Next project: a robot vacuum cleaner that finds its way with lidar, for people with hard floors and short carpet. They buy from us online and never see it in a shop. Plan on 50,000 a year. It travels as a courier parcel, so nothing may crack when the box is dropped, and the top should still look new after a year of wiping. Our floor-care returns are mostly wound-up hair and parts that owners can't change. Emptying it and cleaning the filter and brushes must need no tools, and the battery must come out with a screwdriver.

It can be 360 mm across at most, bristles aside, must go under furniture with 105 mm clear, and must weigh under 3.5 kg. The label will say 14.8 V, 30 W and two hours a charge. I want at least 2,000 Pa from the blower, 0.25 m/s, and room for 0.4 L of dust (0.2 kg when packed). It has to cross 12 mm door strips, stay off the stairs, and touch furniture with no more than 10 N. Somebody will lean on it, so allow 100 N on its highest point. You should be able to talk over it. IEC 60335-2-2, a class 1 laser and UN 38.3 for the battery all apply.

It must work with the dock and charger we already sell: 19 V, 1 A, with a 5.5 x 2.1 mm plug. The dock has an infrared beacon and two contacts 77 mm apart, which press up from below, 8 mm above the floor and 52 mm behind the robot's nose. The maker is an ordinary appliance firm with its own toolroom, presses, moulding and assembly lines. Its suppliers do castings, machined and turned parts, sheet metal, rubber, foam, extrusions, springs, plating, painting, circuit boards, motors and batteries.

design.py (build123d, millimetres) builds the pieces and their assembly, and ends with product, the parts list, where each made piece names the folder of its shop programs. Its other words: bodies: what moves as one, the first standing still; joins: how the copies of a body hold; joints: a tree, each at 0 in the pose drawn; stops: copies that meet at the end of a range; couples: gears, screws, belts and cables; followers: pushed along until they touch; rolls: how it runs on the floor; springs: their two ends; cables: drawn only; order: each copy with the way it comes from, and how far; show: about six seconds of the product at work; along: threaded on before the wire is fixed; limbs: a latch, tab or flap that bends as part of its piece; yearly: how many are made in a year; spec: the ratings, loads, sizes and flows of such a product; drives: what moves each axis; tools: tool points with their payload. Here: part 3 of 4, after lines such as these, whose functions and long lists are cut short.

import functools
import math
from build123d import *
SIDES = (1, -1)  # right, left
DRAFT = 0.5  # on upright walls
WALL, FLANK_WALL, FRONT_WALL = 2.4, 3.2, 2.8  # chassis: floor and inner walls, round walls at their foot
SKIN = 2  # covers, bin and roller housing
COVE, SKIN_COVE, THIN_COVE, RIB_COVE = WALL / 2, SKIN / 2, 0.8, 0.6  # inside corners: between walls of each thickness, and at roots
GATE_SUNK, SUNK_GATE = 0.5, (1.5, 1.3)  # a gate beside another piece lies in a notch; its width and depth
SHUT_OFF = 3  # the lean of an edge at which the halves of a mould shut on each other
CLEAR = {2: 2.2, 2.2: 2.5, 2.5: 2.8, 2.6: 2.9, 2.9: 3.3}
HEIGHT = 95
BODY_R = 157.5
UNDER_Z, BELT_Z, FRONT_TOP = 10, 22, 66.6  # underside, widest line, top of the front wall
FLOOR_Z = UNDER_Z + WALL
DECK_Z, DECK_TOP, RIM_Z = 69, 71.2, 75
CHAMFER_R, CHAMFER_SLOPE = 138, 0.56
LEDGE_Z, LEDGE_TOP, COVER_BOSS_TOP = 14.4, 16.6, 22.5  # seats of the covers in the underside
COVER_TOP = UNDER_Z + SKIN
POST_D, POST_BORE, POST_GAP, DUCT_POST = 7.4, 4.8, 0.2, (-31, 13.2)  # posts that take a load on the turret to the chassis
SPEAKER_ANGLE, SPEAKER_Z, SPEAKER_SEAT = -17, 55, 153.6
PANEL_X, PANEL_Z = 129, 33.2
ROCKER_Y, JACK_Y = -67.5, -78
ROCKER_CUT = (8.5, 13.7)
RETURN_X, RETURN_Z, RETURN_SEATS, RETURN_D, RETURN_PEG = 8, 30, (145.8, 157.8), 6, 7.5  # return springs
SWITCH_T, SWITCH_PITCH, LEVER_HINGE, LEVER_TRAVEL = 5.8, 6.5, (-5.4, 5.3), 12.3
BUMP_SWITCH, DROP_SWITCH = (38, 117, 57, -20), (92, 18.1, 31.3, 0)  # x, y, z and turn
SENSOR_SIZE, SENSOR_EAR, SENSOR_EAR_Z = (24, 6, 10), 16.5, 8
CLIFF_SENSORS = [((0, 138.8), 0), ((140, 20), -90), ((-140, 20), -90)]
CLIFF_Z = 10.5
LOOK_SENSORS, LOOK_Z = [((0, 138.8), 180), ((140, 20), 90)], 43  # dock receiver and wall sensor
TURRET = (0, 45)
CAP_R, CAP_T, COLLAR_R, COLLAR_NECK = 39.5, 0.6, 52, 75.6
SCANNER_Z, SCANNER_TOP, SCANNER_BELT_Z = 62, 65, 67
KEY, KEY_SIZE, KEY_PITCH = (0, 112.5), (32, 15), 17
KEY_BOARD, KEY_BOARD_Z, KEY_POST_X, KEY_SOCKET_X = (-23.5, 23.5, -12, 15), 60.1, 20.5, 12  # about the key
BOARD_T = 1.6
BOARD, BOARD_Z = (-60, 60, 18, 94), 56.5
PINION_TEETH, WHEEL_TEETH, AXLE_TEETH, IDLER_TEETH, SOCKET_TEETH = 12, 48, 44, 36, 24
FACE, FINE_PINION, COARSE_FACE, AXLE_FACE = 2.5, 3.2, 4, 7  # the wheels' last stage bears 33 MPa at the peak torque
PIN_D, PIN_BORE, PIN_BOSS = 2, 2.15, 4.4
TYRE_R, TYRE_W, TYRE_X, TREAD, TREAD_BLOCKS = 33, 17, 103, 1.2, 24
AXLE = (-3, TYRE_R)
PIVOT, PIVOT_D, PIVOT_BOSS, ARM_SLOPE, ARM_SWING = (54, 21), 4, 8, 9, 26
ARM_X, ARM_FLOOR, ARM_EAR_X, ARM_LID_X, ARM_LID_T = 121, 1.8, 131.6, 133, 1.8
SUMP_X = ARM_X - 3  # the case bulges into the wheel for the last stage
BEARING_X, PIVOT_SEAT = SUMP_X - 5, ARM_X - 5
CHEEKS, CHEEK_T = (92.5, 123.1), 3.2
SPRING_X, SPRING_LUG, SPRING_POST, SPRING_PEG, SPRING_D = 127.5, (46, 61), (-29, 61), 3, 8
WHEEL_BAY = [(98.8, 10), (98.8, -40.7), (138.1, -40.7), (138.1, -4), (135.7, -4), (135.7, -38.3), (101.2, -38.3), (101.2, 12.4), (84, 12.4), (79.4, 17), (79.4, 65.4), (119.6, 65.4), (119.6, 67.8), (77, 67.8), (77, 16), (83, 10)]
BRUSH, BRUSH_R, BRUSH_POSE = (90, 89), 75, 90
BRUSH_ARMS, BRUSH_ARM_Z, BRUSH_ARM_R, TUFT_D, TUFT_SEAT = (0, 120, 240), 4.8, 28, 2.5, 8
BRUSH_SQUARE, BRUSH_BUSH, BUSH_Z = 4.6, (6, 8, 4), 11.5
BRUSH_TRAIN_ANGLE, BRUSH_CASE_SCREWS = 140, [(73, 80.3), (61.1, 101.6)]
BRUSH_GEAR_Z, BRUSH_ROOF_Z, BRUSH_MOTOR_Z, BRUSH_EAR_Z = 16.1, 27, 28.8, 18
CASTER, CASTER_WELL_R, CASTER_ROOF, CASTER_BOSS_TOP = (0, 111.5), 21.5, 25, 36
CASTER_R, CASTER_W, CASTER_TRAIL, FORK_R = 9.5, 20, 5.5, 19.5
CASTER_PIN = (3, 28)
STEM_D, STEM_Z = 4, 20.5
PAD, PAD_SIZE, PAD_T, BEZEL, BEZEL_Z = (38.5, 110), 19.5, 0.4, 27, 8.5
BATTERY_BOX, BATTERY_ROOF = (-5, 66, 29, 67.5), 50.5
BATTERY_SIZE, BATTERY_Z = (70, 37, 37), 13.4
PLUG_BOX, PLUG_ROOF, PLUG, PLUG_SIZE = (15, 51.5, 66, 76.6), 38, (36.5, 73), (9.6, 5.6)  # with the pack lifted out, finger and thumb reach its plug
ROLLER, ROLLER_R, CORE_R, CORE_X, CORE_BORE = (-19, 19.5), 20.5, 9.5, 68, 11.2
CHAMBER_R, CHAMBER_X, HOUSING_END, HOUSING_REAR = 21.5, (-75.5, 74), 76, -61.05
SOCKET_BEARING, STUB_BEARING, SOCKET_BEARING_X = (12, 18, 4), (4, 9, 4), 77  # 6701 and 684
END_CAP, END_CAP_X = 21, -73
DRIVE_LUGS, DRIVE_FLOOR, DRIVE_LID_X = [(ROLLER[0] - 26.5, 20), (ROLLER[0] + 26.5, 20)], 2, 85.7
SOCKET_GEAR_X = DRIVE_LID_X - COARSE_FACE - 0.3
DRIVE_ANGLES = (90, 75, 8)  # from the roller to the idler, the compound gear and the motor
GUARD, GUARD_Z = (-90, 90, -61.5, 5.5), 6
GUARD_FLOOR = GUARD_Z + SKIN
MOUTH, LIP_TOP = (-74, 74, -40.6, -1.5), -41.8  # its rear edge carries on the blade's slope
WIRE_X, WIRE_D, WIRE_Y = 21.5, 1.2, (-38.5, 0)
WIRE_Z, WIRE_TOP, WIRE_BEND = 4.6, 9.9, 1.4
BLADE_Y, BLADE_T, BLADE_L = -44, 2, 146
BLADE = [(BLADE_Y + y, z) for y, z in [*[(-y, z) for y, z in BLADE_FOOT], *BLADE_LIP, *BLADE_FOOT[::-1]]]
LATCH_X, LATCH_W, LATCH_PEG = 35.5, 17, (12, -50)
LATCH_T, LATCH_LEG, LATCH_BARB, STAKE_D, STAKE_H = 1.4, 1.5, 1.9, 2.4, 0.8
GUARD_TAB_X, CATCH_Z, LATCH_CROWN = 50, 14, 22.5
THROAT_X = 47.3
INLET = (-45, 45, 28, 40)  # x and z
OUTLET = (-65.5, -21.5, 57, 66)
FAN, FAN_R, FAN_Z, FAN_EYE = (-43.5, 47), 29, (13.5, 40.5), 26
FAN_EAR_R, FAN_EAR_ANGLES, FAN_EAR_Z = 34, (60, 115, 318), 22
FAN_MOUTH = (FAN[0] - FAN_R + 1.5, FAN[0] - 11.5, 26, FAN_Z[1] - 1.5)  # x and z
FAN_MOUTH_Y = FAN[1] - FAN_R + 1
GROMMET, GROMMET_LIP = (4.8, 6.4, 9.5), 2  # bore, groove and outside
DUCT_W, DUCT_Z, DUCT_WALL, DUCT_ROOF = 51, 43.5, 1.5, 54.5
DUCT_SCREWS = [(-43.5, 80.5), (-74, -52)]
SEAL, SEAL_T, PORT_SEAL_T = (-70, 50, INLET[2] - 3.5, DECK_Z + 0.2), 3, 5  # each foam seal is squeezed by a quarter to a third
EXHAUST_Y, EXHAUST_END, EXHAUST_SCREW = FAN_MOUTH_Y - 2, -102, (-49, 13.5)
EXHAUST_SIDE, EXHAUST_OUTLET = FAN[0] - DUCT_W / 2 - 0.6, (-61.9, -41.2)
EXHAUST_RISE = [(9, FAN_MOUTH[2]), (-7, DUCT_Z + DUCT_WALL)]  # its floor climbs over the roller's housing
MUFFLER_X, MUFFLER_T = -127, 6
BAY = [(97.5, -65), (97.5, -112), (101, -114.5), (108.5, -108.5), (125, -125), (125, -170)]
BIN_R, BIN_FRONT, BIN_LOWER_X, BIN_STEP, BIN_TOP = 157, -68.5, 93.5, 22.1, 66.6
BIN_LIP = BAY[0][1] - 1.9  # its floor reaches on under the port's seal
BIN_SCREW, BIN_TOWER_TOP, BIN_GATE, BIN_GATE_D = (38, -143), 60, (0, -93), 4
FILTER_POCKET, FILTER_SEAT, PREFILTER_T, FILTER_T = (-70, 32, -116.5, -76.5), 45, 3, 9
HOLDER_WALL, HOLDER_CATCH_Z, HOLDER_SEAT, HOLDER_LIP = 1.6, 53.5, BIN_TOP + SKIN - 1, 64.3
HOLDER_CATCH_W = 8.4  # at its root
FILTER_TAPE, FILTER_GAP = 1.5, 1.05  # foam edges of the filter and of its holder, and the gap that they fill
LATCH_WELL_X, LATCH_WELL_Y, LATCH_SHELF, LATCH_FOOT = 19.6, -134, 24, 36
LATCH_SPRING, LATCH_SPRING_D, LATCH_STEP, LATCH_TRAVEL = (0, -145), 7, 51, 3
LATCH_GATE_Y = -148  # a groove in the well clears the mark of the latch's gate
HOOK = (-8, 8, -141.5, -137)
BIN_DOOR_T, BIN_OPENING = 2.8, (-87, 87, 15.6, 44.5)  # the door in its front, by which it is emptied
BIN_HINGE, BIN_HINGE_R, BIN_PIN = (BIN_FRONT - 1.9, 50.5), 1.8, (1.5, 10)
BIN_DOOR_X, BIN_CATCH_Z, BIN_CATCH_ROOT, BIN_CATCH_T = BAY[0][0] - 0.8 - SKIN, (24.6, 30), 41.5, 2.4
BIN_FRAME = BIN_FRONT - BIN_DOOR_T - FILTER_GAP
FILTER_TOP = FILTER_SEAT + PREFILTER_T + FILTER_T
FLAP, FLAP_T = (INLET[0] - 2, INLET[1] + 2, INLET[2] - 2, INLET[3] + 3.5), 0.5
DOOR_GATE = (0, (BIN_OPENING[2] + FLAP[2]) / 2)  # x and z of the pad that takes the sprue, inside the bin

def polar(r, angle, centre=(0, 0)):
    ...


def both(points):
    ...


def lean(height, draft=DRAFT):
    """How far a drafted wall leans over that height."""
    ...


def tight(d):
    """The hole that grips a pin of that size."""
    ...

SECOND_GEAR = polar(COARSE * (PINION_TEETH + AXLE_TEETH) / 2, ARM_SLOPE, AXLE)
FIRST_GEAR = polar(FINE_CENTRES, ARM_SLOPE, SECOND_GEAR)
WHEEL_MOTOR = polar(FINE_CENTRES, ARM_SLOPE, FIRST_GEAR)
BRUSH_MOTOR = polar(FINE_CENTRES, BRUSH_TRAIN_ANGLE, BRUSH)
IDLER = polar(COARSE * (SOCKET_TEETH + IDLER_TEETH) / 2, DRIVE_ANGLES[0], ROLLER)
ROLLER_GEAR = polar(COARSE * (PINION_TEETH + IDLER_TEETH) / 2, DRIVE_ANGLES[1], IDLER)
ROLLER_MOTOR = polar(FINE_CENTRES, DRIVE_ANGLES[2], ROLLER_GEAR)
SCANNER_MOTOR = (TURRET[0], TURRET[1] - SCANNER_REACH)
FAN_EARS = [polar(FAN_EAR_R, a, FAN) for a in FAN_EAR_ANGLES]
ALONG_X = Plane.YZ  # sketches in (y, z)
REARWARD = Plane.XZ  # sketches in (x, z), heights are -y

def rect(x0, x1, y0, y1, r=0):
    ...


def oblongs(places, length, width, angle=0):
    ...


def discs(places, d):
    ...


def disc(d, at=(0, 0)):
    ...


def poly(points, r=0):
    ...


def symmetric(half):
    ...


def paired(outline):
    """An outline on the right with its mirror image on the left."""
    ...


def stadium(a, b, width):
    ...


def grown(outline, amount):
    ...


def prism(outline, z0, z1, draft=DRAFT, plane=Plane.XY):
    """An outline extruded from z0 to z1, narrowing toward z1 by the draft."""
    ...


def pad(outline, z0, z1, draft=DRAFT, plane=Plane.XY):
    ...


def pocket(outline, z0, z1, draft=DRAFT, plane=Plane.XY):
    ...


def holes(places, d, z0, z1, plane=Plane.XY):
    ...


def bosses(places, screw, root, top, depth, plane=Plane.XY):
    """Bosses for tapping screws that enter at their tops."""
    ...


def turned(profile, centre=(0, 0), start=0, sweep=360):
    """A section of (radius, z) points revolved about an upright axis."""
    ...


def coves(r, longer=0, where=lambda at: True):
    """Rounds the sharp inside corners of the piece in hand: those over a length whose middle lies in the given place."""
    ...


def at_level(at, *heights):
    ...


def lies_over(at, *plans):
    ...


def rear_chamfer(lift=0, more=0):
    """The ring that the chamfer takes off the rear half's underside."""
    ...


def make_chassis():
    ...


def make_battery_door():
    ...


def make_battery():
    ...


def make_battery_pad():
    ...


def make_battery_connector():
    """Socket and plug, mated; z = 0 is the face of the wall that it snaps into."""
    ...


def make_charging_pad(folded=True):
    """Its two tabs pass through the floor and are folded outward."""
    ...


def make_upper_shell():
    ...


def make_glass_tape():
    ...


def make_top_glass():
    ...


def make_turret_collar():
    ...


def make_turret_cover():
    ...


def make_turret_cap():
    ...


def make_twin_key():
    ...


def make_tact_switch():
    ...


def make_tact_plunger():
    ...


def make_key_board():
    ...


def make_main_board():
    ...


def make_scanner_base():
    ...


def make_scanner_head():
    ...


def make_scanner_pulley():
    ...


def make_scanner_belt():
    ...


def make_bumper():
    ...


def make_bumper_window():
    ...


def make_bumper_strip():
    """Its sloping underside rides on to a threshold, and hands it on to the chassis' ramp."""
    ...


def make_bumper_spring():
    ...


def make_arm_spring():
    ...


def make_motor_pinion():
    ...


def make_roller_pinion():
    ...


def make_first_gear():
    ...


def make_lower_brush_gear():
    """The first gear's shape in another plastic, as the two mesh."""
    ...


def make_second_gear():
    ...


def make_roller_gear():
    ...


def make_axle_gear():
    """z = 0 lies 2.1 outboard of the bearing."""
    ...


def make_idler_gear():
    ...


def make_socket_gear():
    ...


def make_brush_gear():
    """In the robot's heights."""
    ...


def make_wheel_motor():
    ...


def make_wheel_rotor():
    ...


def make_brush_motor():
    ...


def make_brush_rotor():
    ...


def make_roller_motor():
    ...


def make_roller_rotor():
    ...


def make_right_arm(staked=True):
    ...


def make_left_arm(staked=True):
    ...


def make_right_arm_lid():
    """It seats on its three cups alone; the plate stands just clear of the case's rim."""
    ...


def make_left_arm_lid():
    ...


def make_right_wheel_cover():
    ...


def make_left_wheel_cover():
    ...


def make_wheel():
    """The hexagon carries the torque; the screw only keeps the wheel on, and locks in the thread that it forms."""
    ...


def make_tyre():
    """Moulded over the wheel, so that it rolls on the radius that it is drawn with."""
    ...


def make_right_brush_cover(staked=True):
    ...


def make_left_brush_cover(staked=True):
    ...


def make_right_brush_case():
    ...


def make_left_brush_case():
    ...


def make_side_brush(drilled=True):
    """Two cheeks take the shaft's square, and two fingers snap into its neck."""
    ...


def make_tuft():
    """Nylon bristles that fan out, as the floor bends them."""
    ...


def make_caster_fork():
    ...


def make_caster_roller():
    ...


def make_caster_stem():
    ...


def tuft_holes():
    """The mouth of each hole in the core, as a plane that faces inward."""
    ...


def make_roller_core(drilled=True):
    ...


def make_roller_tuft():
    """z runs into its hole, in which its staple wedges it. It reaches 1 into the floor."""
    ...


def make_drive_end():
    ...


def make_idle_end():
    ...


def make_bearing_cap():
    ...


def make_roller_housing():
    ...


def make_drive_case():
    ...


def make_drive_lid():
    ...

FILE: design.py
def latch_notches():
    return prism(oblongs(both([(LATCH_X, GUARD[2])]), LATCH_W + 1.6, 27.6), FLOOR_Z, GUARD_Z - 1, -SHUT_OFF)


def make_roller_guard(staked=True):
    """Four pegs are heat-staked over the latches."""
    x0, x1, y0, y1 = GUARD
    section = poly([(y0 - 1, FLOOR_Z), (y0 - 1, GUARD_Z + 1.5), (y0 + 1.5, GUARD_Z), (y1 - 4.5, GUARD_Z), (y1 + 1, UNDER_Z), (y1 + 1, FLOOR_Z)])
    with BuildPart() as guard:
        add(prism(section, x0, x1, 0, ALONG_X) & prism(rect(*GUARD, 1), FLOOR_Z, GUARD_Z, 1))
        pocket(rect(x0 + 1.8, x1 - 1.8, y0 + 1.8, y1 - 3.6), FLOOR_Z, GUARD_FLOOR, 1)
        pad(rect(MOUTH[1] - 0.2, HOUSING_END - 0.3, y0 + 1, y1 - 2.6), GUARD_FLOOR, FLOOR_Z)  # shuts the suction off from the gear case
        coves(THIN_COVE)
        pad(rect(-BLADE_L / 2 - 1.5, BLADE_L / 2 + 1.5, BLADE_Y - 2.4, MOUTH[2]), GUARD_FLOOR, UNDER_Z, 0)
        wire_ends = both([(WIRE_X, y) for y in WIRE_Y])
        pad(rect(END_CAP_X - 9.3, END_CAP_X - 2.2, ROLLER[0] - 9, ROLLER[0] + 9), GUARD_FLOOR, ROLLER[1] - END_CAP / 2 - 0.1, 0)  # carries the bearing cap
        pad(rect(END_CAP_X - 9.3, END_CAP_X - 7.3, ROLLER[0] - 9, ROLLER[0] + 9), GUARD_FLOOR, FLOOR_Z + 1)
        pad(oblongs(both([(GUARD_TAB_X, y1 + 0.25)]), 12, 4.1), FLOOR_Z, FLOOR_Z + 1.8, 0)
        pegs, neck = both([(LATCH_X + way * LATCH_PEG[0], LATCH_PEG[1]) for way in SIDES]), GUARD_FLOOR + LATCH_T
        pad(discs(pegs, STAKE_D), GUARD_FLOOR, neck, 0)
        pad(discs(pegs, STAKE_D * (1.5 if staked else 1)), neck, neck + STAKE_H * (1 if staked else 1.5**2), 0)
        pocket(rect(*MOUTH), GUARD_Z, FLOOR_Z, -1)
        pocket(poly([(MOUTH[2], GUARD_Z), (LIP_TOP, UNDER_Z), (MOUTH[2] + 1, UNDER_Z)]), -BLADE_L / 2 - 0.5, BLADE_L / 2 + 0.5, 0, ALONG_X)
        pad(paired(stadium((WIRE_X, WIRE_Y[0]), (WIRE_X, MOUTH[2]), 4) + disc(4, (WIRE_X, WIRE_Y[1]))), GUARD_Z, UNDER_Z)  # seats of the wires
        pocket(rect(-BLADE_L / 2, BLADE_L / 2, BLADE_Y - BLADE_T / 2, BLADE_Y + BLADE_T / 2), GUARD_Z, UNDER_Z, -DRAFT)
        add(latch_notches(), mode=Mode.SUBTRACT)
        for reach, step in ((x1 + 1, 0.25), (MOUTH[1], 0.5)):  # the rear band is stepped, most behind the mouth
            pocket(rect(-reach, reach, y0 - 1, BLADE_Y - 2.6), GUARD_Z, GUARD_Z + step, 0)
        pocket(oblongs(both([(82.5, -33)]), 9, 12), GUARD_Z, GUARD_Z + 0.8, 0)
        holes(wire_ends, WIRE_D + 0.06, GUARD_Z, FLOOR_Z)
    return guard.part


def make_guard_wire():
    with BuildPart() as wire:
        with BuildLine(ALONG_X) as path:
            FilletPolyline((WIRE_Y[0], WIRE_TOP), (WIRE_Y[0], WIRE_Z), (WIRE_Y[1], WIRE_Z), (WIRE_Y[1], WIRE_TOP), radius=WIRE_BEND)
        with BuildSketch(Plane((0, WIRE_Y[0], WIRE_TOP))):
            Circle(WIRE_D / 2)
        sweep(path=path.wire())
    return wire.part


def make_guard_blade():
    with BuildPart() as blade:
        pad(poly(BLADE), 0.2 - BLADE_L / 2, BLADE_L / 2 - 0.2, 0, ALONG_X)
    return blade.part


def latch_sides():
    return prism(rect(-LATCH_W / 2, LATCH_W / 2, -70, -40), GUARD_Z, LATCH_CROWN + 1, SHUT_OFF)


def make_guard_latch():
    """A hairpin spring: a finger draws its rear leg forward, out of the window in the bay's wall."""
    rear, crown, tip = GUARD[2] + 0.1, LATCH_CROWN, GUARD_Z + 1.4  # the tip lies inside the guard's chamfer
    hairpin = [(-47, GUARD_FLOOR), (-55.2, GUARD_FLOOR), (-55.6, crown - LATCH_LEG), (rear + LATCH_LEG + 0.3, crown - LATCH_LEG), (rear + LATCH_LEG, tip), (rear + 0.1, tip), (rear, CATCH_Z + 0.1)]
    hairpin += [(rear + 0.3, crown), (LATCH_LEG - 55.6, crown), (LATCH_LEG - 55.2, GUARD_FLOOR + LATCH_T), (-47, GUARD_FLOOR + LATCH_T)]
    barb = poly([(rear + 0.8, CATCH_Z + 0.1), (rear - LATCH_BARB, CATCH_Z + 0.1), (rear - LATCH_BARB, CATCH_Z + 0.6), (rear + 0.8, CATCH_Z + 5.5)])
    with BuildPart() as latch:
        add(prism(poly(hairpin), -LATCH_W, LATCH_W, 0, ALONG_X) & latch_sides())
        add(prism(barb, -LATCH_W, LATCH_W, 0, ALONG_X) & prism(rect(-5, 5, -70, -40), CATCH_Z, crown))
        pad(rect(-LATCH_PEG[0] - 2.8, LATCH_PEG[0] + 2.8, LATCH_PEG[1] - 3, -47, 1), GUARD_FLOOR, GUARD_FLOOR + LATCH_T, 0)
        holes(both([LATCH_PEG]), STAKE_D + 0.1, GUARD_FLOOR, GUARD_FLOOR + LATCH_T)
    return latch.part


# Air way


def duct_outline(more=0):
    return (stadium((FAN[0], -100), FAN, DUCT_W + 2 * more)) & rect(-100, 0, HOUSING_REAR, 100)


def make_duct():
    """A channel, open below and toward the bin."""
    under = DUCT_Z + DUCT_WALL
    side = lambda less: poly([(-70, under), (-70, OUTLET[3] + DUCT_WALL - less), (-50, OUTLET[3] + DUCT_WALL - less), (-20, DUCT_ROOF - less), (90, DUCT_ROOF - less), (90, under)])
    with BuildPart() as duct:
        add(prism(side(0), -100, 0, 0, ALONG_X) & prism(duct_outline(), under, DECK_Z))
        add(prism(side(DUCT_WALL), -100, 0, 0, ALONG_X) & prism(stadium((FAN[0], -100), FAN, DUCT_W - 2 * DUCT_WALL), under, DECK_Z), mode=Mode.SUBTRACT)
        pad(stadium(polar(3, 90, DUCT_POST), polar(3, 270, DUCT_POST), 2.4), DUCT_ROOF - DUCT_WALL, under)  # carries the deck's post through the air way
        coves(THIN_COVE)
        pad(oblongs([(FAN[0], 33), (FAN[0], 63)], 6, 1.4), DUCT_ROOF, BOARD_Z, 0)  # rests for the main board
    return duct.part


def make_duct_floor():
    with BuildPart() as floor:
        ears = [stadium(at, (FAN[0], min(at[1], FAN[1])), 7) for at in DUCT_SCREWS]
        pad(duct_outline() + ears, DUCT_Z, DUCT_Z + DUCT_WALL, 0)
        tongue = (duct_outline(-DUCT_WALL - 0.1) - duct_outline(-DUCT_WALL - 1.1)) & rect(-100, 0, HOUSING_REAR + 2, 100)
        pad(tongue, DUCT_Z + DUCT_WALL, DUCT_Z + DUCT_WALL + 1, 0)
        pad(disc(FAN_EYE + 10, FAN), DUCT_Z, FAN_Z[1] + SEAL_T * 2 / 3, 0)  # bears on the blower's seal
        holes([FAN], FAN_EYE - 1, FAN_Z[1], DUCT_Z + DUCT_WALL)
        holes(DUCT_SCREWS, CLEAR[2.6], DUCT_Z, DUCT_Z + DUCT_WALL)
    return floor.part


def make_blower():
    low, high = FAN_Z
    volute = lambda less: disc(2 * (FAN_R - less)) + rect(less - FAN_R, -10 - less, FAN_MOUTH_Y - FAN[1] - less, 0)
    ears = [polar(FAN_EAR_R, a) for a in FAN_EAR_ANGLES]
    with BuildPart() as blower:
        pad(volute(0), LEDGE_TOP + 0.4, high, 0)
        pad(disc(32), low, LEDGE_TOP + 0.4, 0)  # motor and its driver
        pad(Sketch() + [stadium((0, 0), ear, GROMMET[2] + 1) for ear in ears], FAN_EAR_Z, FAN_EAR_Z + SKIN, 0)
        pocket(volute(1.5), *FAN_MOUTH[2:], 0)
        holes([(0, 0)], FAN_EYE, high - 2, high)
        holes([(0, 0)], 3.1, low + 2, 26)
        holes(ears, GROMMET[1], FAN_EAR_Z, FAN_EAR_Z + SKIN)
    return blower.part


def make_impeller():
    with BuildPart() as impeller:
        pad(disc(3), FAN_Z[0] + 2.1, 28, 0)
        pad(disc(48), 26.3, 27.5, 0)
        pad(Sketch() + [oblongs([polar(17, a)], 14, 0.9, a + 35) for a in range(0, 360, 40)], 27.5, FAN_Z[1] - 2.5, 0)
    return impeller.part


def make_blower_seal():
    with BuildPart() as seal:
        pad(disc(FAN_EYE + 8) - disc(FAN_EYE + 1), 0, SEAL_T, 0)
    return seal.part


def make_grommet():
    bore, groove, outside = GROMMET
    with BuildPart() as grommet:
        pad(disc(outside) - disc(bore), -GROMMET_LIP, SKIN + GROMMET_LIP, 0)
        pocket(disc(outside) - disc(groove), 0, SKIN, 0)
    return grommet.part


def exhaust_plans():
    """From above: the low part under the air duct, and the high part between it and the left wheel's bay."""
    (rear, front), bay, right = EXHAUST_OUTLET, WHEEL_BAY[0][0] - 0.5, FAN_MOUTH[1] + 2.5
    outer = [(-76.5, EXHAUST_Y), (-76.5, 15.8), (-82.8, 9.5), (-bay, 9.5), (-bay, front), (EXHAUST_END, front), (EXHAUST_END, rear), (-88, rear), (-78.5, -52), (-78.5, -46), (EXHAUST_SIDE, -36)]
    return poly([*outer, (EXHAUST_SIDE, -6), (right, 6), (right, EXHAUST_Y)]), poly([*outer, (EXHAUST_SIDE, EXHAUST_Y)])


def above_exhaust_floor(drop=0):
    (y0, low), (y1, high) = EXHAUST_RISE
    return prism(poly([(40, low - drop), (y0 - drop / 2, low - drop), (y1 - drop / 2, high - drop), (-90, high - drop), (-90, HEIGHT), (40, HEIGHT)]), -130, -20, 0, ALONG_X)


def exhaust_hood(less=0):
    low, high = (grown(plan, -less) if less else plan for plan in exhaust_plans())
    top, foot = DECK_Z - 0.3 - less, FAN_MOUTH[2] - 1
    roof = prism(poly([(-70, foot), (-70, top), (-20, top), (20, top - 14), (20, foot)]), -110, -40, 0, ALONG_X)
    return prism(low, foot, DUCT_Z - 0.5 - less) + (prism(high, foot, top) & roof)


def make_exhaust_duct():
    """A hood, open below, from the blower's mouth to the muffler's room."""
    (rear, front), (x0, x1, _, top) = EXHAUST_OUTLET, FAN_MOUTH
    with BuildPart() as duct:
        add(exhaust_hood() & above_exhaust_floor())
        add(exhaust_hood(DUCT_WALL), mode=Mode.SUBTRACT)
        pocket(rect(x0, x1, EXHAUST_Y - 3, EXHAUST_Y + 1), FAN_MOUTH[2] - 1, top)
        pocket(rect(EXHAUST_END - 1, EXHAUST_END + 3, rear + DUCT_WALL, front - DUCT_WALL), FAN_MOUTH[2] - 1, DECK_Z - 0.3 - DUCT_WALL)
        coves(THIN_COVE, longer=5, where=lambda at: at.Y < EXHAUST_Y - 3 and math.dist((-at.X, at.Y), WHEEL_BAY[1]) > 2)
    return duct.part


def exhaust_floor_plan():
    return prism(exhaust_plans()[0] + stadium(EXHAUST_SCREW, (FAN_MOUTH[1], EXHAUST_SCREW[1]), 6.4), FAN_MOUTH[2] - DUCT_WALL, DUCT_Z + 5)


def make_exhaust_floor():
    with BuildPart() as floor:
        add((exhaust_floor_plan() & above_exhaust_floor(DUCT_WALL)) - above_exhaust_floor())
        holes([EXHAUST_SCREW], CLEAR[2.6], FAN_MOUTH[2] - DUCT_WALL, FAN_MOUTH[2])
    return floor.part


def make_exhaust_seal():
    with BuildPart() as seal:
        pad(grown(rect(*FAN_MOUTH), 3.5) - rect(*FAN_MOUTH), 0, SEAL_T, 0)
    return seal.part


def make_muffler():
    """Open-cell foam that all the air passes on its way to the grille; in (y, z)."""
    front, rear = WHEEL_BAY[1][1] + 0.5, -math.sqrt((BODY_R - FLANK_WALL) ** 2 - MUFFLER_X**2) - 1.5  # it is squeezed in between the two walls
    with BuildPart() as foam:
        pad(poly([(front, FLOOR_Z), (front, DECK_Z + 0.3), (rear, DECK_Z + 0.3), (rear, BELT_Z), (-56, FLOOR_Z)]), 0, MUFFLER_T, 0)
    return foam.part


def port_seal_outline():
    """Two rings of thick, soft foam, so that a light push latches the bin."""
    (x0, x1, low, _), web = OUTLET, PORT_SEAL_T
    rings = grown(rect(*INLET, 2), web) + rect(x0 - web, x1 + web, low - web, DECK_Z, 3) + rect(FAN[0] + 10, FAN[0] + 10 + web, INLET[3], low)
    return rings - rect(*INLET, 2) - rect(*OUTLET, 2)


def duct_seal_outline():
    throat = rect(-THROAT_X - 3, THROAT_X + 3, INLET[2] + 0.2, INLET[3] + 5) - rect(INLET[0], INLET[1], 0, INLET[3])
    return throat + rect(SEAL[0], OUTLET[1] + 4.5, INLET[3] + 2, SEAL[3] - 0.2) - rect(*OUTLET, 2)


def make_port_seal():
    with BuildPart() as seal:
        pad(port_seal_outline(), 0, PORT_SEAL_T, 0)
    return seal.part


def make_duct_seal():
    with BuildPart() as seal:
        pad(duct_seal_outline(), 0, SEAL_T, 0)
    return seal.part


# Dust bin


def bin_outline(more=0):
    return disc(2 * (BIN_R + more)) & grown(symmetric(BAY), more - 0.5) & rect(-130, 130, -170, BIN_FRONT + more)


def bin_plan(half_width, less):
    return disc(2 * (BIN_R - less)) & rect(-half_width, half_width, -170, BIN_FRONT - less)


def spout_plan(more, reach):
    return rect(OUTLET[0] - HOLDER_WALL - more, OUTLET[1] + HOLDER_WALL + more, FILTER_POCKET[3] - 1, BIN_FRONT + reach)


def door_outline(top):
    """In (x, z): it fills the bin's front between the floor and the side walls."""
    lower, shelf = BIN_LOWER_X - SKIN - 0.4, BIN_STEP + SKIN + 0.3
    return symmetric([(lower, COVER_TOP + 0.3), (lower, shelf), (BIN_DOOR_X, shelf), (BIN_DOOR_X, top)])


def bin_side_cores():
    """The openings in the bin's walls, by the way that they face."""
    catch = rect(BIN_FRONT - 3.3, BIN_FRONT - 1.25, BIN_CATCH_Z[0] - 0.3, BIN_CATCH_Z[1] + 0.3) + disc(BIN_PIN[0] + 0.1, BIN_HINGE)
    recess = prism(grown(door_outline(BIN_HINGE[1] + BIN_HINGE_R + 0.1), 0.25), -BIN_FRAME, -BIN_FRONT - 1, -DRAFT, REARWARD)
    return {
        "+Y": [recess, prism(rect(*BIN_OPENING, 2), -BIN_FRAME, SKIN + 1 - BIN_FRAME, 0, REARWARD)],
        "-Y": [prism(rect(1.5 - LATCH_WELL_X, LATCH_WELL_X - 1.5, -180, -150), LATCH_STEP - 2, BIN_TOP, -DRAFT)],  # for the thumb
        **{way: [prism(catch, side * (BIN_DOOR_X + 0.2), side * 99, 0, ALONG_X)] for way, side in zip(("+X", "-X"), SIDES)},
    }


def make_bin():
    shelf = BIN_STEP + SKIN
    skid = paired(poly([(LATCH_WELL_X, -127), (25, -127), (37, -152), (LATCH_WELL_X, -160)]))
    on_skid = lambda at: at.Z < UNDER_Z + (math.hypot(at.X, at.Y) - CHAMFER_R) * CHAMFER_SLOPE + 1
    with BuildPart() as box:
        add(prism(bin_plan(BIN_LOWER_X, 0), BIN_STEP, UNDER_Z) - rear_chamfer())
        add((prism(skid, BIN_STEP, UNDER_Z, 1) & prism(bin_plan(BIN_LOWER_X, 0.6), BIN_STEP, UNDER_Z)) - rear_chamfer(-2))
        pad(bin_outline(), BIN_STEP, BIN_TOP, -DRAFT)
        coves(RIB_COVE, longer=20, where=lambda at: at_level(at, BIN_STEP))
        pad(rect(0.5 - BIN_LOWER_X, BIN_LOWER_X - 0.5, BIN_FRONT - 1, BIN_LIP), UNDER_Z, COVER_TOP - 0.1, 0)
        corners = disc(2 * (BIN_R - SKIN)) & symmetric([(94, -112.8), (98.5, -116.3), (98.5, -140)])
        room = prism(bin_plan(BAY[0][0] - 0.5 - SKIN, SKIN) + corners, shelf, BIN_TOP + 1, -DRAFT) + (prism(bin_plan(BIN_LOWER_X - SKIN, SKIN), shelf, UNDER_Z + SKIN) - rear_chamfer(2.3))
        room -= prism(rect(-LATCH_WELL_X - 2.6, LATCH_WELL_X + 2.6, -170, LATCH_WELL_Y + 2.8, 3), UNDER_Z, BIN_TOP + 2)
        room -= prism(rect(-100, 100, BIN_FRAME - SKIN, 0), UNDER_Z, BIN_HINGE[1] + BIN_HINGE_R + 2.2)  # the door's frame
        room -= prism(discs(both([BIN_SCREW]), 9.4), UNDER_Z, BIN_TOWER_TOP)
        add(room, mode=Mode.SUBTRACT)
        under_top = lambda at: at.Y > BIN_FRAME and at.Z > BIN_HINGE[1] + BIN_HINGE_R + 3  # the top's lip sits in these corners
        round_well = lambda at: lies_over(at, (-LATCH_WELL_X - 4, LATCH_WELL_X + 4, LATCH_WELL_Y, LATCH_WELL_Y + 2.5))
        coves(SKIN_COVE, longer=3, where=lambda at: at.Y < BIN_FRONT - 1 and abs(at.Z - BIN_STEP) > 0.2 and not (on_skid(at) or under_top(at) or round_well(at)))

        # The latch's well and the finger hold under it
        well = rect(-LATCH_WELL_X, LATCH_WELL_X, -170, LATCH_WELL_Y)
        pocket(rect(-LATCH_WELL_X, LATCH_WELL_X, -170, LATCH_WELL_Y, 3), UNDER_Z - 3, LATCH_SHELF - SKIN)
        pocket(well & disc(2 * (BIN_R - SKIN)), LATCH_SHELF, BIN_TOP, -DRAFT)
        coves(SKIN_COVE, where=lambda at: abs(at.X) < LATCH_WELL_X + 0.5 and at.Y < LATCH_WELL_Y + 0.5 and at.Z > LATCH_SHELF - SKIN - 0.1)
        pocket(oblongs([(LATCH_WELL_X, LATCH_GATE_Y)], 2 * GATE_SUNK, 5), LATCH_FOOT - LATCH_TRAVEL - 1, BIN_TOP, -DRAFT)
        pad(paired(rect(LATCH_WELL_X - 3, LATCH_WELL_X + 1, -144, -142.4)), LATCH_SHELF, LATCH_FOOT - LATCH_TRAVEL)
        pad(disc(LATCH_SPRING_D - 1.8, LATCH_SPRING), LATCH_SHELF, LATCH_SHELF + 6)
        pocket(disc(3, LATCH_SPRING), LATCH_SHELF - SKIN, LATCH_SHELF + 4.5)
        pocket(discs(both([BIN_SCREW]), 5.6), UNDER_Z, BIN_TOWER_TOP - SKIN)
        pocket(disc(BIN_GATE_D + 2, BIN_GATE) - disc(BIN_GATE_D + 0.4, BIN_GATE), UNDER_Z, UNDER_Z + 0.3, 0)  # round the gate's mark
        holes(both([BIN_SCREW]), CLEAR[2.2], BIN_TOWER_TOP - SKIN, BIN_TOWER_TOP)
        pocket(spout_plan(0.15, 4), OUTLET[2] - HOLDER_WALL - 0.15, BIN_TOP, -1)
        pocket(spout_plan(0.1 + FILTER_GAP, 4), HOLDER_LIP, BIN_TOP, -1)
        for cores in bin_side_cores().values():
            add(cores, mode=Mode.SUBTRACT)
        coves(THIN_COVE, longer=20, where=lambda at: abs(at.Y - BIN_FRAME) < 0.01 and at.Z > BIN_HINGE[1])
        coves(RIB_COVE, longer=20, where=lambda at: abs(at.Y - BIN_FRAME) < 0.01 and at.Z < COVER_TOP + 1)
    return box.part


def make_bin_door():
    """In (x, z), with -y as its height. It swings out about its top; a spring finger in each end clicks into the bin's side."""
    face, (y, z), edge = -BIN_FRONT, BIN_HINGE, BIN_DOOR_X
    barb = poly([(edge - 1, face + 1), (edge, face + 1), (edge + 1, -y - 0.2), (edge + 1, -y), (edge, face + BIN_DOOR_T), (edge - 1, face + BIN_DOOR_T)])
    with BuildPart() as door:
        pad(door_outline(z), face, face + BIN_DOOR_T, 0)
        pad(disc(2 * BIN_HINGE_R, (z, -y)), -edge, edge, 0, ALONG_X)
        pocket(paired(rect(edge - BIN_CATCH_T - 1.4, edge - BIN_CATCH_T, BIN_STEP + SKIN, BIN_CATCH_ROOT)), face, face + BIN_DOOR_T, 0)
        pad(paired(barb), -BIN_CATCH_Z[0], -BIN_CATCH_Z[1], 0, REARWARD)
        pad(rect(-20, 20, 16, 17.6), face, face - 2.2, 0)  # to pull it open by
        pad(disc(4, DOOR_GATE), face + BIN_DOOR_T, BIN_HINGE_R - y, 5)
        pocket(rect(*INLET, 2), face, face + BIN_DOOR_T, 0)
        add(door_pin_holes(), mode=Mode.SUBTRACT)
    return door.part


def door_pin_holes():
    d, length = BIN_PIN
    return [prism(disc(tight(d), (BIN_HINGE[1], -BIN_HINGE[0])), side * BIN_DOOR_X, side * (BAY[0][0] - 0.5 - length), 0, ALONG_X) for side in SIDES]


def make_door_seal():
    with BuildPart() as seal:
        pad(grown(rect(*BIN_OPENING, 2), 3) - rect(*BIN_OPENING, 2), 0, FILTER_TAPE, 0)
    return seal.part


def filter_outline(more=0):
    return rect(*[edge + way * more for edge, way in zip(FILTER_POCKET, (-1, 1, -1, 1))], 3 + more)

def holder_outline(more=0, reach=4):
    return filter_outline(HOLDER_WALL + 0.2 + more) + spout_plan(0.1 + more, reach)


def holder_opening():
    """It narrows downward, and so leads the seal in."""
    return prism(holder_outline(FILTER_GAP + 0.08), HOLDER_SEAT, HOLDER_LIP, 3)


def at_filter_ends(section, width, draft=DRAFT):
    """A section of (distance outside the filter's pocket, z) points, in the middle of both its ends."""
    x0, x1, y0, y1 = FILTER_POCKET
    ends = Sketch() + [poly([(x + way * u, z) for u, z in section]) for x, way in ((x0, -1), (x1, 1))]
    return prism(ends, -y1, -y0, 0, REARWARD) & prism(oblongs([((x0 + x1) / 2, (y0 + y1) / 2)], 150, width), BIN_TOP, FILTER_SEAT, draft)


def make_bin_top():
    more = lean(BIN_TOP - BIN_STEP)
    top, z = BIN_TOP + SKIN, HOLDER_CATCH_Z
    inside = lambda less: bin_plan(BAY[0][0] - 0.5 - SKIN - less + more, SKIN + less - more)
    catch = [(2.7, BIN_TOP), (2.6, z + 1.65), (1.2, z + 0.15), (1.2, z - 0.15), (2.7, z - 2.15), (4, z - 2.15), (4.15, BIN_TOP)]  # its ramps let go at a pull of about 15 N
    with BuildPart() as lid:
        pad(bin_outline(more), BIN_TOP, top, 0)
        pad(inside(0.15) - inside(1.75) - rect(-44, 44, -170, -120) - rect(FILTER_POCKET[0] - 5, FILTER_POCKET[1] + 5, -80, 0), BIN_TOP, BIN_TOP - 2.8, 0)
        bosses(both([BIN_SCREW]), 2.2, BIN_TOP, BIN_TOWER_TOP, 7)
        pad(filter_outline(4.2), BIN_TOP, HOLDER_LIP)
        add(at_filter_ends(catch, HOLDER_CATCH_W, SHUT_OFF))
        add(holder_opening(), mode=Mode.SUBTRACT)
        pocket(holder_outline(2.6), HOLDER_SEAT, top, 0)
        pocket(rect(HOOK[0] - 0.4, HOOK[1] + 0.4, HOOK[2] - 0.4, HOOK[3] + 0.1), BIN_TOP, top, 0)  # guides the hook against the seal's push
    return lid.part


def make_filter_holder():
    """A hood over the filter: its spout meets the port's seal, so that only filtered air reaches the blower."""
    x0, x1, y0, y1 = FILTER_POCKET
    top, foot, z = BIN_TOP + SKIN, FILTER_SEAT - 0.5, HOLDER_CATCH_Z
    x, y = (x0 + x1) / 2, (y0 + y1) / 2
    reach = lean(HOLDER_SEAT - BIN_STEP)
    grips = Sketch() + [rect(x + way * 1.2, x + way * 17, y - 10, y + 10, 3) for way in SIDES]
    with BuildPart() as holder:
        pad(holder_outline(2.4, reach), HOLDER_SEAT, top, 0)
        pad(filter_outline(HOLDER_WALL + 0.2), HOLDER_SEAT, foot)
        pad(spout_plan(0.1, reach), HOLDER_SEAT, OUTLET[2] - HOLDER_WALL)
        pocket(filter_outline(0.1), foot, top - HOLDER_WALL)
        pad(rect(x - 18.6, x + 18.6, y - 11.6, y + 11.6, 4.6), top - HOLDER_WALL, top - 6.5, 1)
        pocket(grips, top, top - 5, 1)  # for finger and thumb
        coves(THIN_COVE, where=lambda at: at_level(at, top - HOLDER_WALL, top - 5, OUTLET[2] - HOLDER_WALL))
        pad(oblongs([(end, y + way * 11) for end in (x0 + 1, x1 - 1) for way in SIDES], 4, 1.2), top - HOLDER_WALL, FILTER_TOP)  # stops for the filter
        add(at_filter_ends([(1.1, z + 0.2), (1.1, z - 0.2), (2.1, z - 1.5), (2.1, z + 1.3)], 10), mode=Mode.SUBTRACT)
        add(spout_bore(), mode=Mode.SUBTRACT)
    return holder.part


def spout_bore():
    return prism(rect(*OUTLET, 2), -BIN_FRONT - 1, 1 - FILTER_POCKET[3], DRAFT, REARWARD)


def make_holder_seal():
    """A band round the holder, whose ends meet the port's seal."""
    foot = HOLDER_LIP + 0.3
    with BuildPart() as seal:
        pad(holder_outline(FILTER_TAPE, lean(foot - BIN_STEP)), HOLDER_SEAT, foot, 0)
        pocket(holder_outline(), HOLDER_SEAT, foot)
    return seal.part


def make_foam_prefilter():
    with BuildPart() as foam:
        pad(filter_outline(0.5), 0, PREFILTER_T, 0)
    return foam.part


def make_filter():
    x0, x1, y0, y1 = FILTER_POCKET
    inset = FILTER_GAP + 1.2
    folds = [(x0 + inset + k * (x1 - x0 - 2 * inset) / 40, 0.5 + (FILTER_T - 2) * (k % 2)) for k in range(41)]
    with BuildPart() as pack:
        pad(poly([*folds, *[(x, z + 1) for x, z in folds[::-1]]]), inset - y1, -inset - y0, 0, REARWARD)
        pad(filter_outline(-FILTER_GAP) - filter_outline(-FILTER_GAP - 1.6), 0, FILTER_T, 0)
    return pack.part


def make_filter_seal():
    with BuildPart() as seal:
        pad(filter_outline(FILTER_TAPE - FILTER_GAP) - filter_outline(-FILTER_GAP), 0, FILTER_T, 0)
    return seal.part


def make_inlet_flap():
    with BuildPart() as flap:
        pad(rect(*FLAP, 2), 0, FLAP_T, 0)
    return flap.part


def make_bin_latch():
    plan = lambda less: disc(2 * (BIN_R - SKIN - 0.15 - less)) & rect(0.15 + less - LATCH_WELL_X, LATCH_WELL_X - 0.15 - less, -170, LATCH_WELL_Y - 0.15 - less)
    post = lambda less: rect(less - 18, 18 - less, -143.5 + less, LATCH_WELL_Y - 0.4 - less)
    hook = poly([(HOOK[2], BIN_TOP), (HOOK[2], DECK_TOP - 0.3), (HOOK[2] + 1, DECK_TOP - 0.3), (HOOK[3], BIN_TOP + SKIN - 0.2), (HOOK[3], BIN_TOP)])
    with BuildPart() as latch:
        pad(plan(0), LATCH_FOOT, LATCH_STEP + SKIN)
        fillet(edges().group_by(Axis.Z)[1], SKIN_COVE + 0.2)  # clear of the well's corners
        pad(post(0), LATCH_STEP + SKIN, BIN_TOP)
        pocket(plan(1.6), LATCH_FOOT, LATCH_STEP)
        pocket(rect(-16, 16, -141, LATCH_WELL_Y - 2.2), LATCH_STEP, BIN_TOP - 1.6)
        coves(THIN_COVE, longer=10, where=lambda at: at.Y < LATCH_WELL_Y - 3 or not at_level(at, LATCH_STEP, LATCH_STEP + SKIN))
        add(prism(hook, -20, 20, 0, ALONG_X) & prism(rect(*HOOK), BIN_TOP, DECK_TOP))
        pad(disc(LATCH_SPRING_D - 1.8, LATCH_SPRING), LATCH_STEP, LATCH_STEP - 5)
    return latch.part


# Small bought parts


def infrared_sensor(sideways):
    length, width, height = SENSOR_SIZE
    with BuildPart() as sensor:
        pad(rect(-length / 2, length / 2, -width / 2, width / 2, 0.8), 0, height, 0)
        pad(stadium((0, 0), (SENSOR_EAR, 0), 5), SENSOR_EAR_Z, height - 0.4, 0)
        holes([(SENSOR_EAR, 0)], CLEAR[2.2], 0, height)
        face = Plane((0, -width / 2, height / 2), x_dir=(1, 0, 0), z_dir=(0, 1, 0)) if sideways else Plane.XY
        pocket(oblongs(both([(5.5, 0)]), 9, width - 1.6), 0, 0.5, 0, face)  # sender's and receiver's windows
    return sensor.part


def make_cliff_sensor():
    return infrared_sensor(False)


def make_look_sensor():
    return infrared_sensor(True)


def make_switch():
    with BuildPart() as case:
        pad(rect(-6.4, 6.4, -1.5, 5, 0.4), 0, SWITCH_T, 0)
        holes(both([(SWITCH_PITCH / 2, 0)]), 2.1, 0, SWITCH_T)
        pocket(disc(1.3, LEVER_HINGE), 1.2, 4.6, 0)
        pad(oblongs([(x, -3.25) for x in (-5.08, 0, 5.08)], 0.5, 3.5), 2.3, 3.5, 0)
    return case.part


def make_switch_lever():
    with BuildPart() as lever:
        pad(disc(1.2, LEVER_HINGE) + oblongs([polar(5.4, 12.5, LEVER_HINGE)], 10.8, 0.3, 12.5), 1.3, 4.5, 0)
    return lever.part


def make_power_switch():
    width, length = ROCKER_CUT
    with BuildPart() as switch:
        pad(oblongs([(0, 0)], 10.5, 15), 0, 1.5, 0)
        pad(oblongs([(0, 0)], width - 0.2, length - 0.3), 0, -10.5, 0)
        pad(oblongs([(0, 0), (0, 5)], 2.8, 0.5), -10.5, -16.5, 0)
        pad(poly([(-5.5, 1.5), (5.5, 1.5), (5.5, 3.7), (0, 2.3), (-5.5, 1.9)]), -3.2, 3.2, 0, ALONG_X)  # rocker
        pad(paired(poly([(6, -1.8), (length / 2 + 0.45, -1.8), (6, -8)])), -2, 2, 0, ALONG_X)  # snap ears
    return switch.part


def make_charging_socket():
    with BuildPart() as socket:
        pad(disc(10), 0, 2, 0)
        pad(disc(8), 0, -8, 0)
        pad(disc(6.5), -8, -13, 0)
        pad(paired(poly([(3.5, -1.8), (4.55, -1.8), (3.5, -8)])), -1.2, 1.2, 0, ALONG_X)  # snap ears
        pocket(disc(5.7) - disc(2), 2, -7, 0)  # for a 5.5 x 2.1 plug
    return socket.part


def make_speaker():
    with BuildPart() as speaker:
        add(turned([(0, -1), (8.4, -0.4), (8.4, 0), (10, 0), (10, -1), (7.3, -2), (5, -2), (5, -4), (0, -4)]))
    return speaker.part


def pan_screw(d, length, head, height, point):
    with BuildPart() as screw:
        add(turned([(0, -length), (d / 2 - point * 0.4, -length), (d / 2, point - length), (d / 2, 0), (head / 2, 0), (head / 2, height * 0.5), (head * 0.33, height), (0, height)]))
        pocket(rect(-0.45 * d, 0.45 * d, -0.12 * d, 0.12 * d) + rect(-0.12 * d, 0.12 * d, -0.45 * d, 0.45 * d), height, height * 0.45, 0)
    return screw.part


@functools.cache
def make_tapping_screw(d, length):
    return pan_screw(d, length, round(1.9 * d, 1), round(0.83 * d, 2), 0.8 * d)


@functools.cache
def make_machine_screw(d, length):
    return pan_screw(d, length, 2 * d, round(0.82 * d, 1), 0.3)


@functools.cache
def make_pin(d, length):
    with BuildPart() as pin:
        pad(disc(d), 0, length, 0)
        chamfer(pin.edges().filter_by(GeomType.CIRCLE), d / 10)
    return pin.part


@functools.cache
def make_ring(bore, outside, width):
    with BuildPart() as ring:
        pad(disc(outside) - disc(bore), 0, width, 0)
    return ring.part


def make_clip():
    with BuildPart() as clip:
        pad(disc(7) - disc(3.2) - rect(0, 4, -1.35, 1.35), 0, 0.6, 0)
    return clip.part


# Placing


def across(side, x, at, turn=0, way=1):
    """On a cross axis through at = (y, z), its own z pointing outboard."""
    return Location(Plane((side * x, *at), x_dir=(0, *polar(1, turn)), z_dir=(side * way, 0, 0)))


def upright(side, at, z, turn=0, way=1):
    x, y = polar(1, turn)
    return Location(Plane((side * at[0], at[1], z), x_dir=(side * x, y, 0), z_dir=(0, 0, way)))


def leaning(y, z, way):
    """Flat against a drafted cross wall that passes through y at the height z."""
    return Pos(0, y, z) * Rot(way * DRAFT, 0, 0) * Pos(0, 0, -z) * Location(REARWARD)


def on_panel(y):
    return Pos(PANEL_X - lean(PANEL_Z - FLOOR_Z), y, PANEL_Z) * Rot(0, -DRAFT, 0) * across(1, 0, (0, 0))


def switch_place(side, x, y, z, turn):
    return Pos(side * x, y, z + SWITCH_T / 2) * Rot(0, 0, side * turn) * Rot(0, 90 - 90 * side, 0) * Pos(0, 0, -SWITCH_T / 2)


def meshing(turn, teeth, other, direction):
    """The turn of a gear that lies in that direction from one with this turn."""
    return direction + 180 - (180 - (direction - turn) * teeth) / other


SECOND_TURN = meshing(0, AXLE_TEETH, PINION_TEETH, ARM_SLOPE)
FIRST_TURN = meshing(SECOND_TURN, WHEEL_TEETH, PINION_TEETH, ARM_SLOPE)
WHEEL_PINION_TURN = meshing(FIRST_TURN, WHEEL_TEETH, PINION_TEETH, ARM_SLOPE)
LOWER_TURN = meshing(BRUSH_POSE, WHEEL_TEETH, PINION_TEETH, BRUSH_TRAIN_ANGLE)
UPPER_TURN = meshing(LOWER_TURN, WHEEL_TEETH, PINION_TEETH, BRUSH_TRAIN_ANGLE + 180)
BRUSH_PINION_TURN = meshing(UPPER_TURN, WHEEL_TEETH, PINION_TEETH, BRUSH_TRAIN_ANGLE)
IDLER_TURN = meshing(0, SOCKET_TEETH, IDLER_TEETH, DRIVE_ANGLES[0])
ROLLER_GEAR_TURN = meshing(IDLER_TURN, IDLER_TEETH, PINION_TEETH, DRIVE_ANGLES[1])
ROLLER_PINION_TURN = meshing(ROLLER_GEAR_TURN, WHEEL_TEETH, PINION_TEETH, DRIVE_ANGLES[2])
FORWARD = Rot(-90, 0, 0)
CASTER_AXLE = (CASTER[1] - CASTER_TRAIL, CASTER_R)
SPEAKER_PLACE = Location(Plane((*polar(SPEAKER_SEAT + lean(SPEAKER_Z - FLOOR_Z) - 0.03, SPEAKER_ANGLE), SPEAKER_Z), z_dir=(*polar(1, SPEAKER_ANGLE), -lean(1))))
SWITCHES = [(side, *at) for at in (BUMP_SWITCH, DROP_SWITCH) for side in SIDES]
BATTERY = ((BATTERY_BOX[0] + BATTERY_BOX[1]) / 2, (BATTERY_BOX[2] + BATTERY_BOX[3]) / 2)

if __name__ == "__main__":
    here = Location()
    wheel, tyre, axle_gear, first_gear, second_gear, motor_pinion = make_wheel(), make_tyre(), make_axle_gear(), make_first_gear(), make_second_gear(), make_motor_pinion()
    wheel_motor, wheel_rotor, brush_motor, brush_rotor = make_wheel_motor(), make_wheel_rotor(), make_brush_motor(), make_brush_rotor()
    brush_gear, side_brush, tuft, roller_tuft = make_brush_gear(), make_side_brush(), make_tuft(), make_roller_tuft()
    switch, lever, cliff_sensor, look_sensor = make_switch(), make_switch_lever(), make_cliff_sensor(), make_look_sensor()
    tact_switch, tact_plunger, grommet = make_tact_switch(), make_tact_plunger(), make_grommet()
    charging_pad, guard_latch, guard_wire, arm_spring, bumper_spring = make_charging_pad(), make_guard_latch(), make_guard_wire(), make_arm_spring(), make_bumper_spring()
    assembly = Compound(children=[
        here * make_chassis(),  # Chassis-1
        here * make_upper_shell(),  # Upper shell-1
        Pos(0, 0, DECK_TOP) * make_glass_tape(),  # Glass tape-1
        here * make_top_glass(),  # Top glass-1
        here * make_turret_collar(),  # Turret collar-1
        here * make_turret_cover(),  # Turret cover-1
        Pos(*TURRET, HEIGHT - CAP_T) * make_turret_cap(),  # Turret cap-1
        here * make_twin_key(),  # Twin key-1
        Pos(*KEY, KEY_BOARD_Z) * make_key_board(),  # Key board-1
        *[Pos(KEY[0] + side * KEY_PITCH / 2, KEY[1], KEY_BOARD_Z + BOARD_T) * tact_switch for side in SIDES],  # Key switch
        *[Pos(KEY[0] + side * KEY_PITCH / 2, KEY[1], KEY_BOARD_Z + BOARD_T) * tact_plunger for side in SIDES],  # Key plunger
        Pos(0, 0, BOARD_Z) * make_main_board(),  # Main board-1
        Pos(*TURRET) * make_scanner_base(),  # Scanner base-1
        Pos(*TURRET) * make_scanner_head(),  # Scanner head-1
        Pos(*SCANNER_MOTOR) * make_scanner_pulley(),  # Scanner pulley-1
        Pos(*TURRET, SCANNER_BELT_Z) * make_scanner_belt(),  # Scanner belt-1
        here * make_bumper(),  # Bumper-1
        here * make_bumper_window(),  # Bumper window-1
        here * make_bumper_strip(),  # Bumper strip-1
        *[Pos(side * RETURN_X, RETURN_SEATS[0], RETURN_Z) * FORWARD * bumper_spring for side in SIDES],  # Bumper spring
        *[switch_place(*at) * switch for at in SWITCHES],  # Microswitch
        *[switch_place(*at) * lever for at in SWITCHES],  # Microswitch lever
        *[upright(1, at, CLIFF_Z, turn) * cliff_sensor for at, turn in CLIFF_SENSORS],  # Cliff sensor
        *[upright(1, at, LOOK_Z, turn) * look_sensor for at, turn in LOOK_SENSORS],  # Infrared sensor
        on_panel(ROCKER_Y) * make_power_switch(),  # Power switch-1
        on_panel(JACK_Y) * make_charging_socket(),  # Charging socket-1
        SPEAKER_PLACE * make_speaker(),  # Speaker-1
        *[upright(side, PAD, BEZEL_Z - PAD_T) * charging_pad for side in SIDES],  # Charging pad
        Pos(*BATTERY, BATTERY_Z) * make_battery(),  # Battery-1
        Pos(*PLUG, PLUG_ROOF + 1.6) * make_battery_connector(),  # Battery connector-1
        Pos(*BATTERY, COVER_TOP) * make_battery_pad(),  # Battery pad-1
        here * make_battery_door(),  # Battery door-1
        Location(ALONG_X) * make_right_arm(),  # Right arm-1
        Location(ALONG_X) * make_left_arm(),  # Left arm-1
        Location(ALONG_X) * make_right_arm_lid(),  # Right arm lid-1
        Location(ALONG_X) * make_left_arm_lid(),  # Left arm lid-1
        here * make_right_wheel_cover(),  # Right wheel cover-1
        here * make_left_wheel_cover(),  # Left wheel cover-1
        *[across(side, CHEEKS[0] - 1, PIVOT) * make_pin(PIVOT_D, 36) for side in SIDES],  # Pivot pin
        *[Pos(side * SPRING_X, SPRING_POST[0] + SPRING_PEG / 2, SPRING_POST[1]) * FORWARD * arm_spring for side in SIDES],  # Arm spring
        *[across(side, TYRE_X, AXLE) * wheel for side in SIDES],  # Wheel
        *[across(side, TYRE_X, AXLE) * tyre for side in SIDES],  # Tyre
        *[across(side, BEARING_X, AXLE) * make_ring(8, 10.6, 5) for side in SIDES],  # Axle bearing inner ring
        *[across(side, BEARING_X, AXLE) * make_ring(10.7, 16, 5) for side in SIDES],  # Axle bearing outer ring
        *[across(side, SUMP_X + 2.1, AXLE) * axle_gear for side in SIDES],  # Axle gear
        *[across(side, SUMP_X + ARM_FLOOR + 0.2, SECOND_GEAR, SECOND_TURN) * second_gear for side in SIDES],  # Second gear
        across(1, DRIVE_LID_X - 0.2, ROLLER_GEAR, ROLLER_GEAR_TURN, -1) * make_roller_gear(),  # Roller gear-1
        *[across(side, ARM_LID_X - 0.2 - FACE - FINE_PINION, FIRST_GEAR, FIRST_TURN) * first_gear for side in SIDES],  # First gear
        *[upright(side, BRUSH_MOTOR, BRUSH_GEAR_Z, LOWER_TURN) * make_lower_brush_gear() for side in SIDES],  # Lower brush gear
        *[upright(side, BRUSH, BRUSH_GEAR_Z + FINE_PINION - 0.2, UPPER_TURN) * first_gear for side in SIDES],  # First gear
        *[across(side, ARM_LID_X - FACE - 0.6, WHEEL_MOTOR, WHEEL_PINION_TURN) * motor_pinion for side in SIDES],  # Motor pinion
        *[upright(side, BRUSH_MOTOR, BRUSH_MOTOR_Z - 6.8, BRUSH_PINION_TURN) * motor_pinion for side in SIDES],  # Motor pinion
        *[across(side, ARM_LID_X + 0.9, SECOND_GEAR, 0, -1) * make_pin(PIN_D, 18) for side in SIDES],  # Second gear pin
        *[across(side, ARM_LID_X + 0.9, FIRST_GEAR, 0, -1) * make_pin(PIN_D, 12) for side in SIDES],  # Long gear pin
        *[upright(side, BRUSH, BRUSH_ROOF_Z - 11.1) * make_pin(PIN_D, 12) for side in SIDES],  # Upper brush pin
        *[upright(side, BRUSH_MOTOR, COVER_TOP - 0.2) * make_pin(PIN_D, 10) for side in SIDES],  # Lower brush pin
        *[across(1, DRIVE_LID_X - 8.8, at) * make_pin(PIN_D, 10) for at in (IDLER, ROLLER_GEAR)],  # Short gear pin
        *[across(side, ARM_X, WHEEL_MOTOR, ARM_SLOPE + 90 * side) * wheel_motor for side in SIDES],  # Wheel motor
        *[across(side, ARM_X, WHEEL_MOTOR) * wheel_rotor for side in SIDES],  # Wheel rotor
        here * make_right_brush_cover(),  # Right brush cover-1
        here * make_left_brush_cover(),  # Left brush cover-1
        here * make_right_brush_case(),  # Right brush case-1
        here * make_left_brush_case(),  # Left brush case-1
        *[upright(side, BRUSH_MOTOR, BRUSH_MOTOR_Z, BRUSH_TRAIN_ANGLE + 90, -1) * brush_motor for side in SIDES],  # Brush motor
        *[upright(side, BRUSH_MOTOR, BRUSH_MOTOR_Z, 0, -1) * brush_rotor for side in SIDES],  # Brush rotor
        *[upright(side, BRUSH, BUSH_Z) * make_ring(*BRUSH_BUSH) for side in SIDES],  # Bronze bush
        *[upright(side, BRUSH, 0, BRUSH_POSE) * brush_gear for side in SIDES],  # Brush gear
        *[upright(side, BRUSH, 0, BRUSH_POSE) * side_brush for side in SIDES],  # Side brush
        *[upright(side, BRUSH, 0, BRUSH_POSE + a) * tuft for side in SIDES for a in BRUSH_ARMS],  # Bristle tuft
        Pos(*CASTER) * make_caster_fork(),  # Caster fork-1
        Pos(*CASTER, STEM_Z) * make_caster_stem(),  # Caster stem-1
        Pos(*CASTER, CASTER_BOSS_TOP + 0.22) * make_clip(),  # Caster clip-1
        across(1, 0, CASTER_AXLE) * make_caster_roller(),  # Caster roller-1
        across(1, -CASTER_PIN[1] / 2, CASTER_AXLE) * make_pin(*CASTER_PIN),  # Caster pin-1
        here * make_roller_housing(),  # Roller housing-1
        Location(ALONG_X) * make_drive_case(),  # Drive case-1
        Location(ALONG_X) * make_drive_lid(),  # Drive lid-1
        across(1, HOUSING_END, ROLLER_MOTOR, DRIVE_ANGLES[2] + 90) * make_roller_motor(),  # Roller motor-1
        across(1, HOUSING_END, ROLLER_MOTOR) * make_roller_rotor(),  # Roller rotor-1
        across(1, HOUSING_END + DRIVE_FLOOR + 0.4, ROLLER_MOTOR, ROLLER_PINION_TURN) * make_roller_pinion(),  # Roller pinion-1
        across(1, SOCKET_GEAR_X, IDLER, IDLER_TURN) * make_idler_gear(),  # Idler gear-1
        across(1, SOCKET_GEAR_X, ROLLER) * make_socket_gear(),  # Socket gear-1
        across(1, SOCKET_BEARING_X, ROLLER) * make_ring(SOCKET_BEARING[0], 13.9, SOCKET_BEARING[2]),  # Socket bearing inner ring-1
        across(1, SOCKET_BEARING_X, ROLLER) * make_ring(14, *SOCKET_BEARING[1:]),  # Socket bearing outer ring-1
        across(1, DRIVE_LID_X, ROLLER) * make_ring(STUB_BEARING[0], 5.6, STUB_BEARING[2]),  # Stub bearing inner ring-1
        across(1, DRIVE_LID_X, ROLLER) * make_ring(5.7, *STUB_BEARING[1:]),  # Stub bearing outer ring-1
        Pos(0, *ROLLER) * make_roller_core(),  # Roller core-1
        *[Pos(0, *ROLLER) * Location(mouth) * roller_tuft for mouth in tuft_holes()],  # Roller tuft
        across(1, CORE_X, ROLLER) * make_drive_end(),  # Drive end-1
        across(-1, CORE_X, ROLLER) * make_idle_end(),  # Idle end-1
        across(-1, CORE_X - 1.5, ROLLER) * make_pin(3, 12),  # Roller pin-1
        across(-1, CORE_X + 6.5, ROLLER) * make_ring(3, 4.3, 3),  # Roller bearing inner ring-1
        across(-1, CORE_X + 6.5, ROLLER) * make_ring(4.4, 7, 3),  # Roller bearing outer ring-1
        across(-1, -END_CAP_X, ROLLER) * make_bearing_cap(),  # Bearing cap-1
        here * make_roller_guard(),  # Roller guard-1
        here * make_guard_blade(),  # Guard blade-1
        *[Pos(side * WIRE_X, 0, 0) * guard_wire for side in SIDES],  # Guard wire
        *[Pos(side * LATCH_X, 0, 0) * guard_latch for side in SIDES],  # Guard latch
        Pos(*FAN) * make_blower(),  # Blower-1
        Pos(*FAN) * make_impeller(),  # Impeller-1
        Pos(*FAN, FAN_Z[1]) * make_blower_seal(),  # Blower seal-1
        *[Pos(*at, FAN_EAR_Z) * grommet for at in FAN_EARS],  # Blower grommet
        *[Pos(*at, FAN_EAR_Z + SKIN + GROMMET_LIP) * make_ring(2.7, 6, 0.5) for at in FAN_EARS],  # Blower washer
        here * make_exhaust_duct(),  # Exhaust duct-1
        here * make_exhaust_floor(),  # Exhaust floor-1
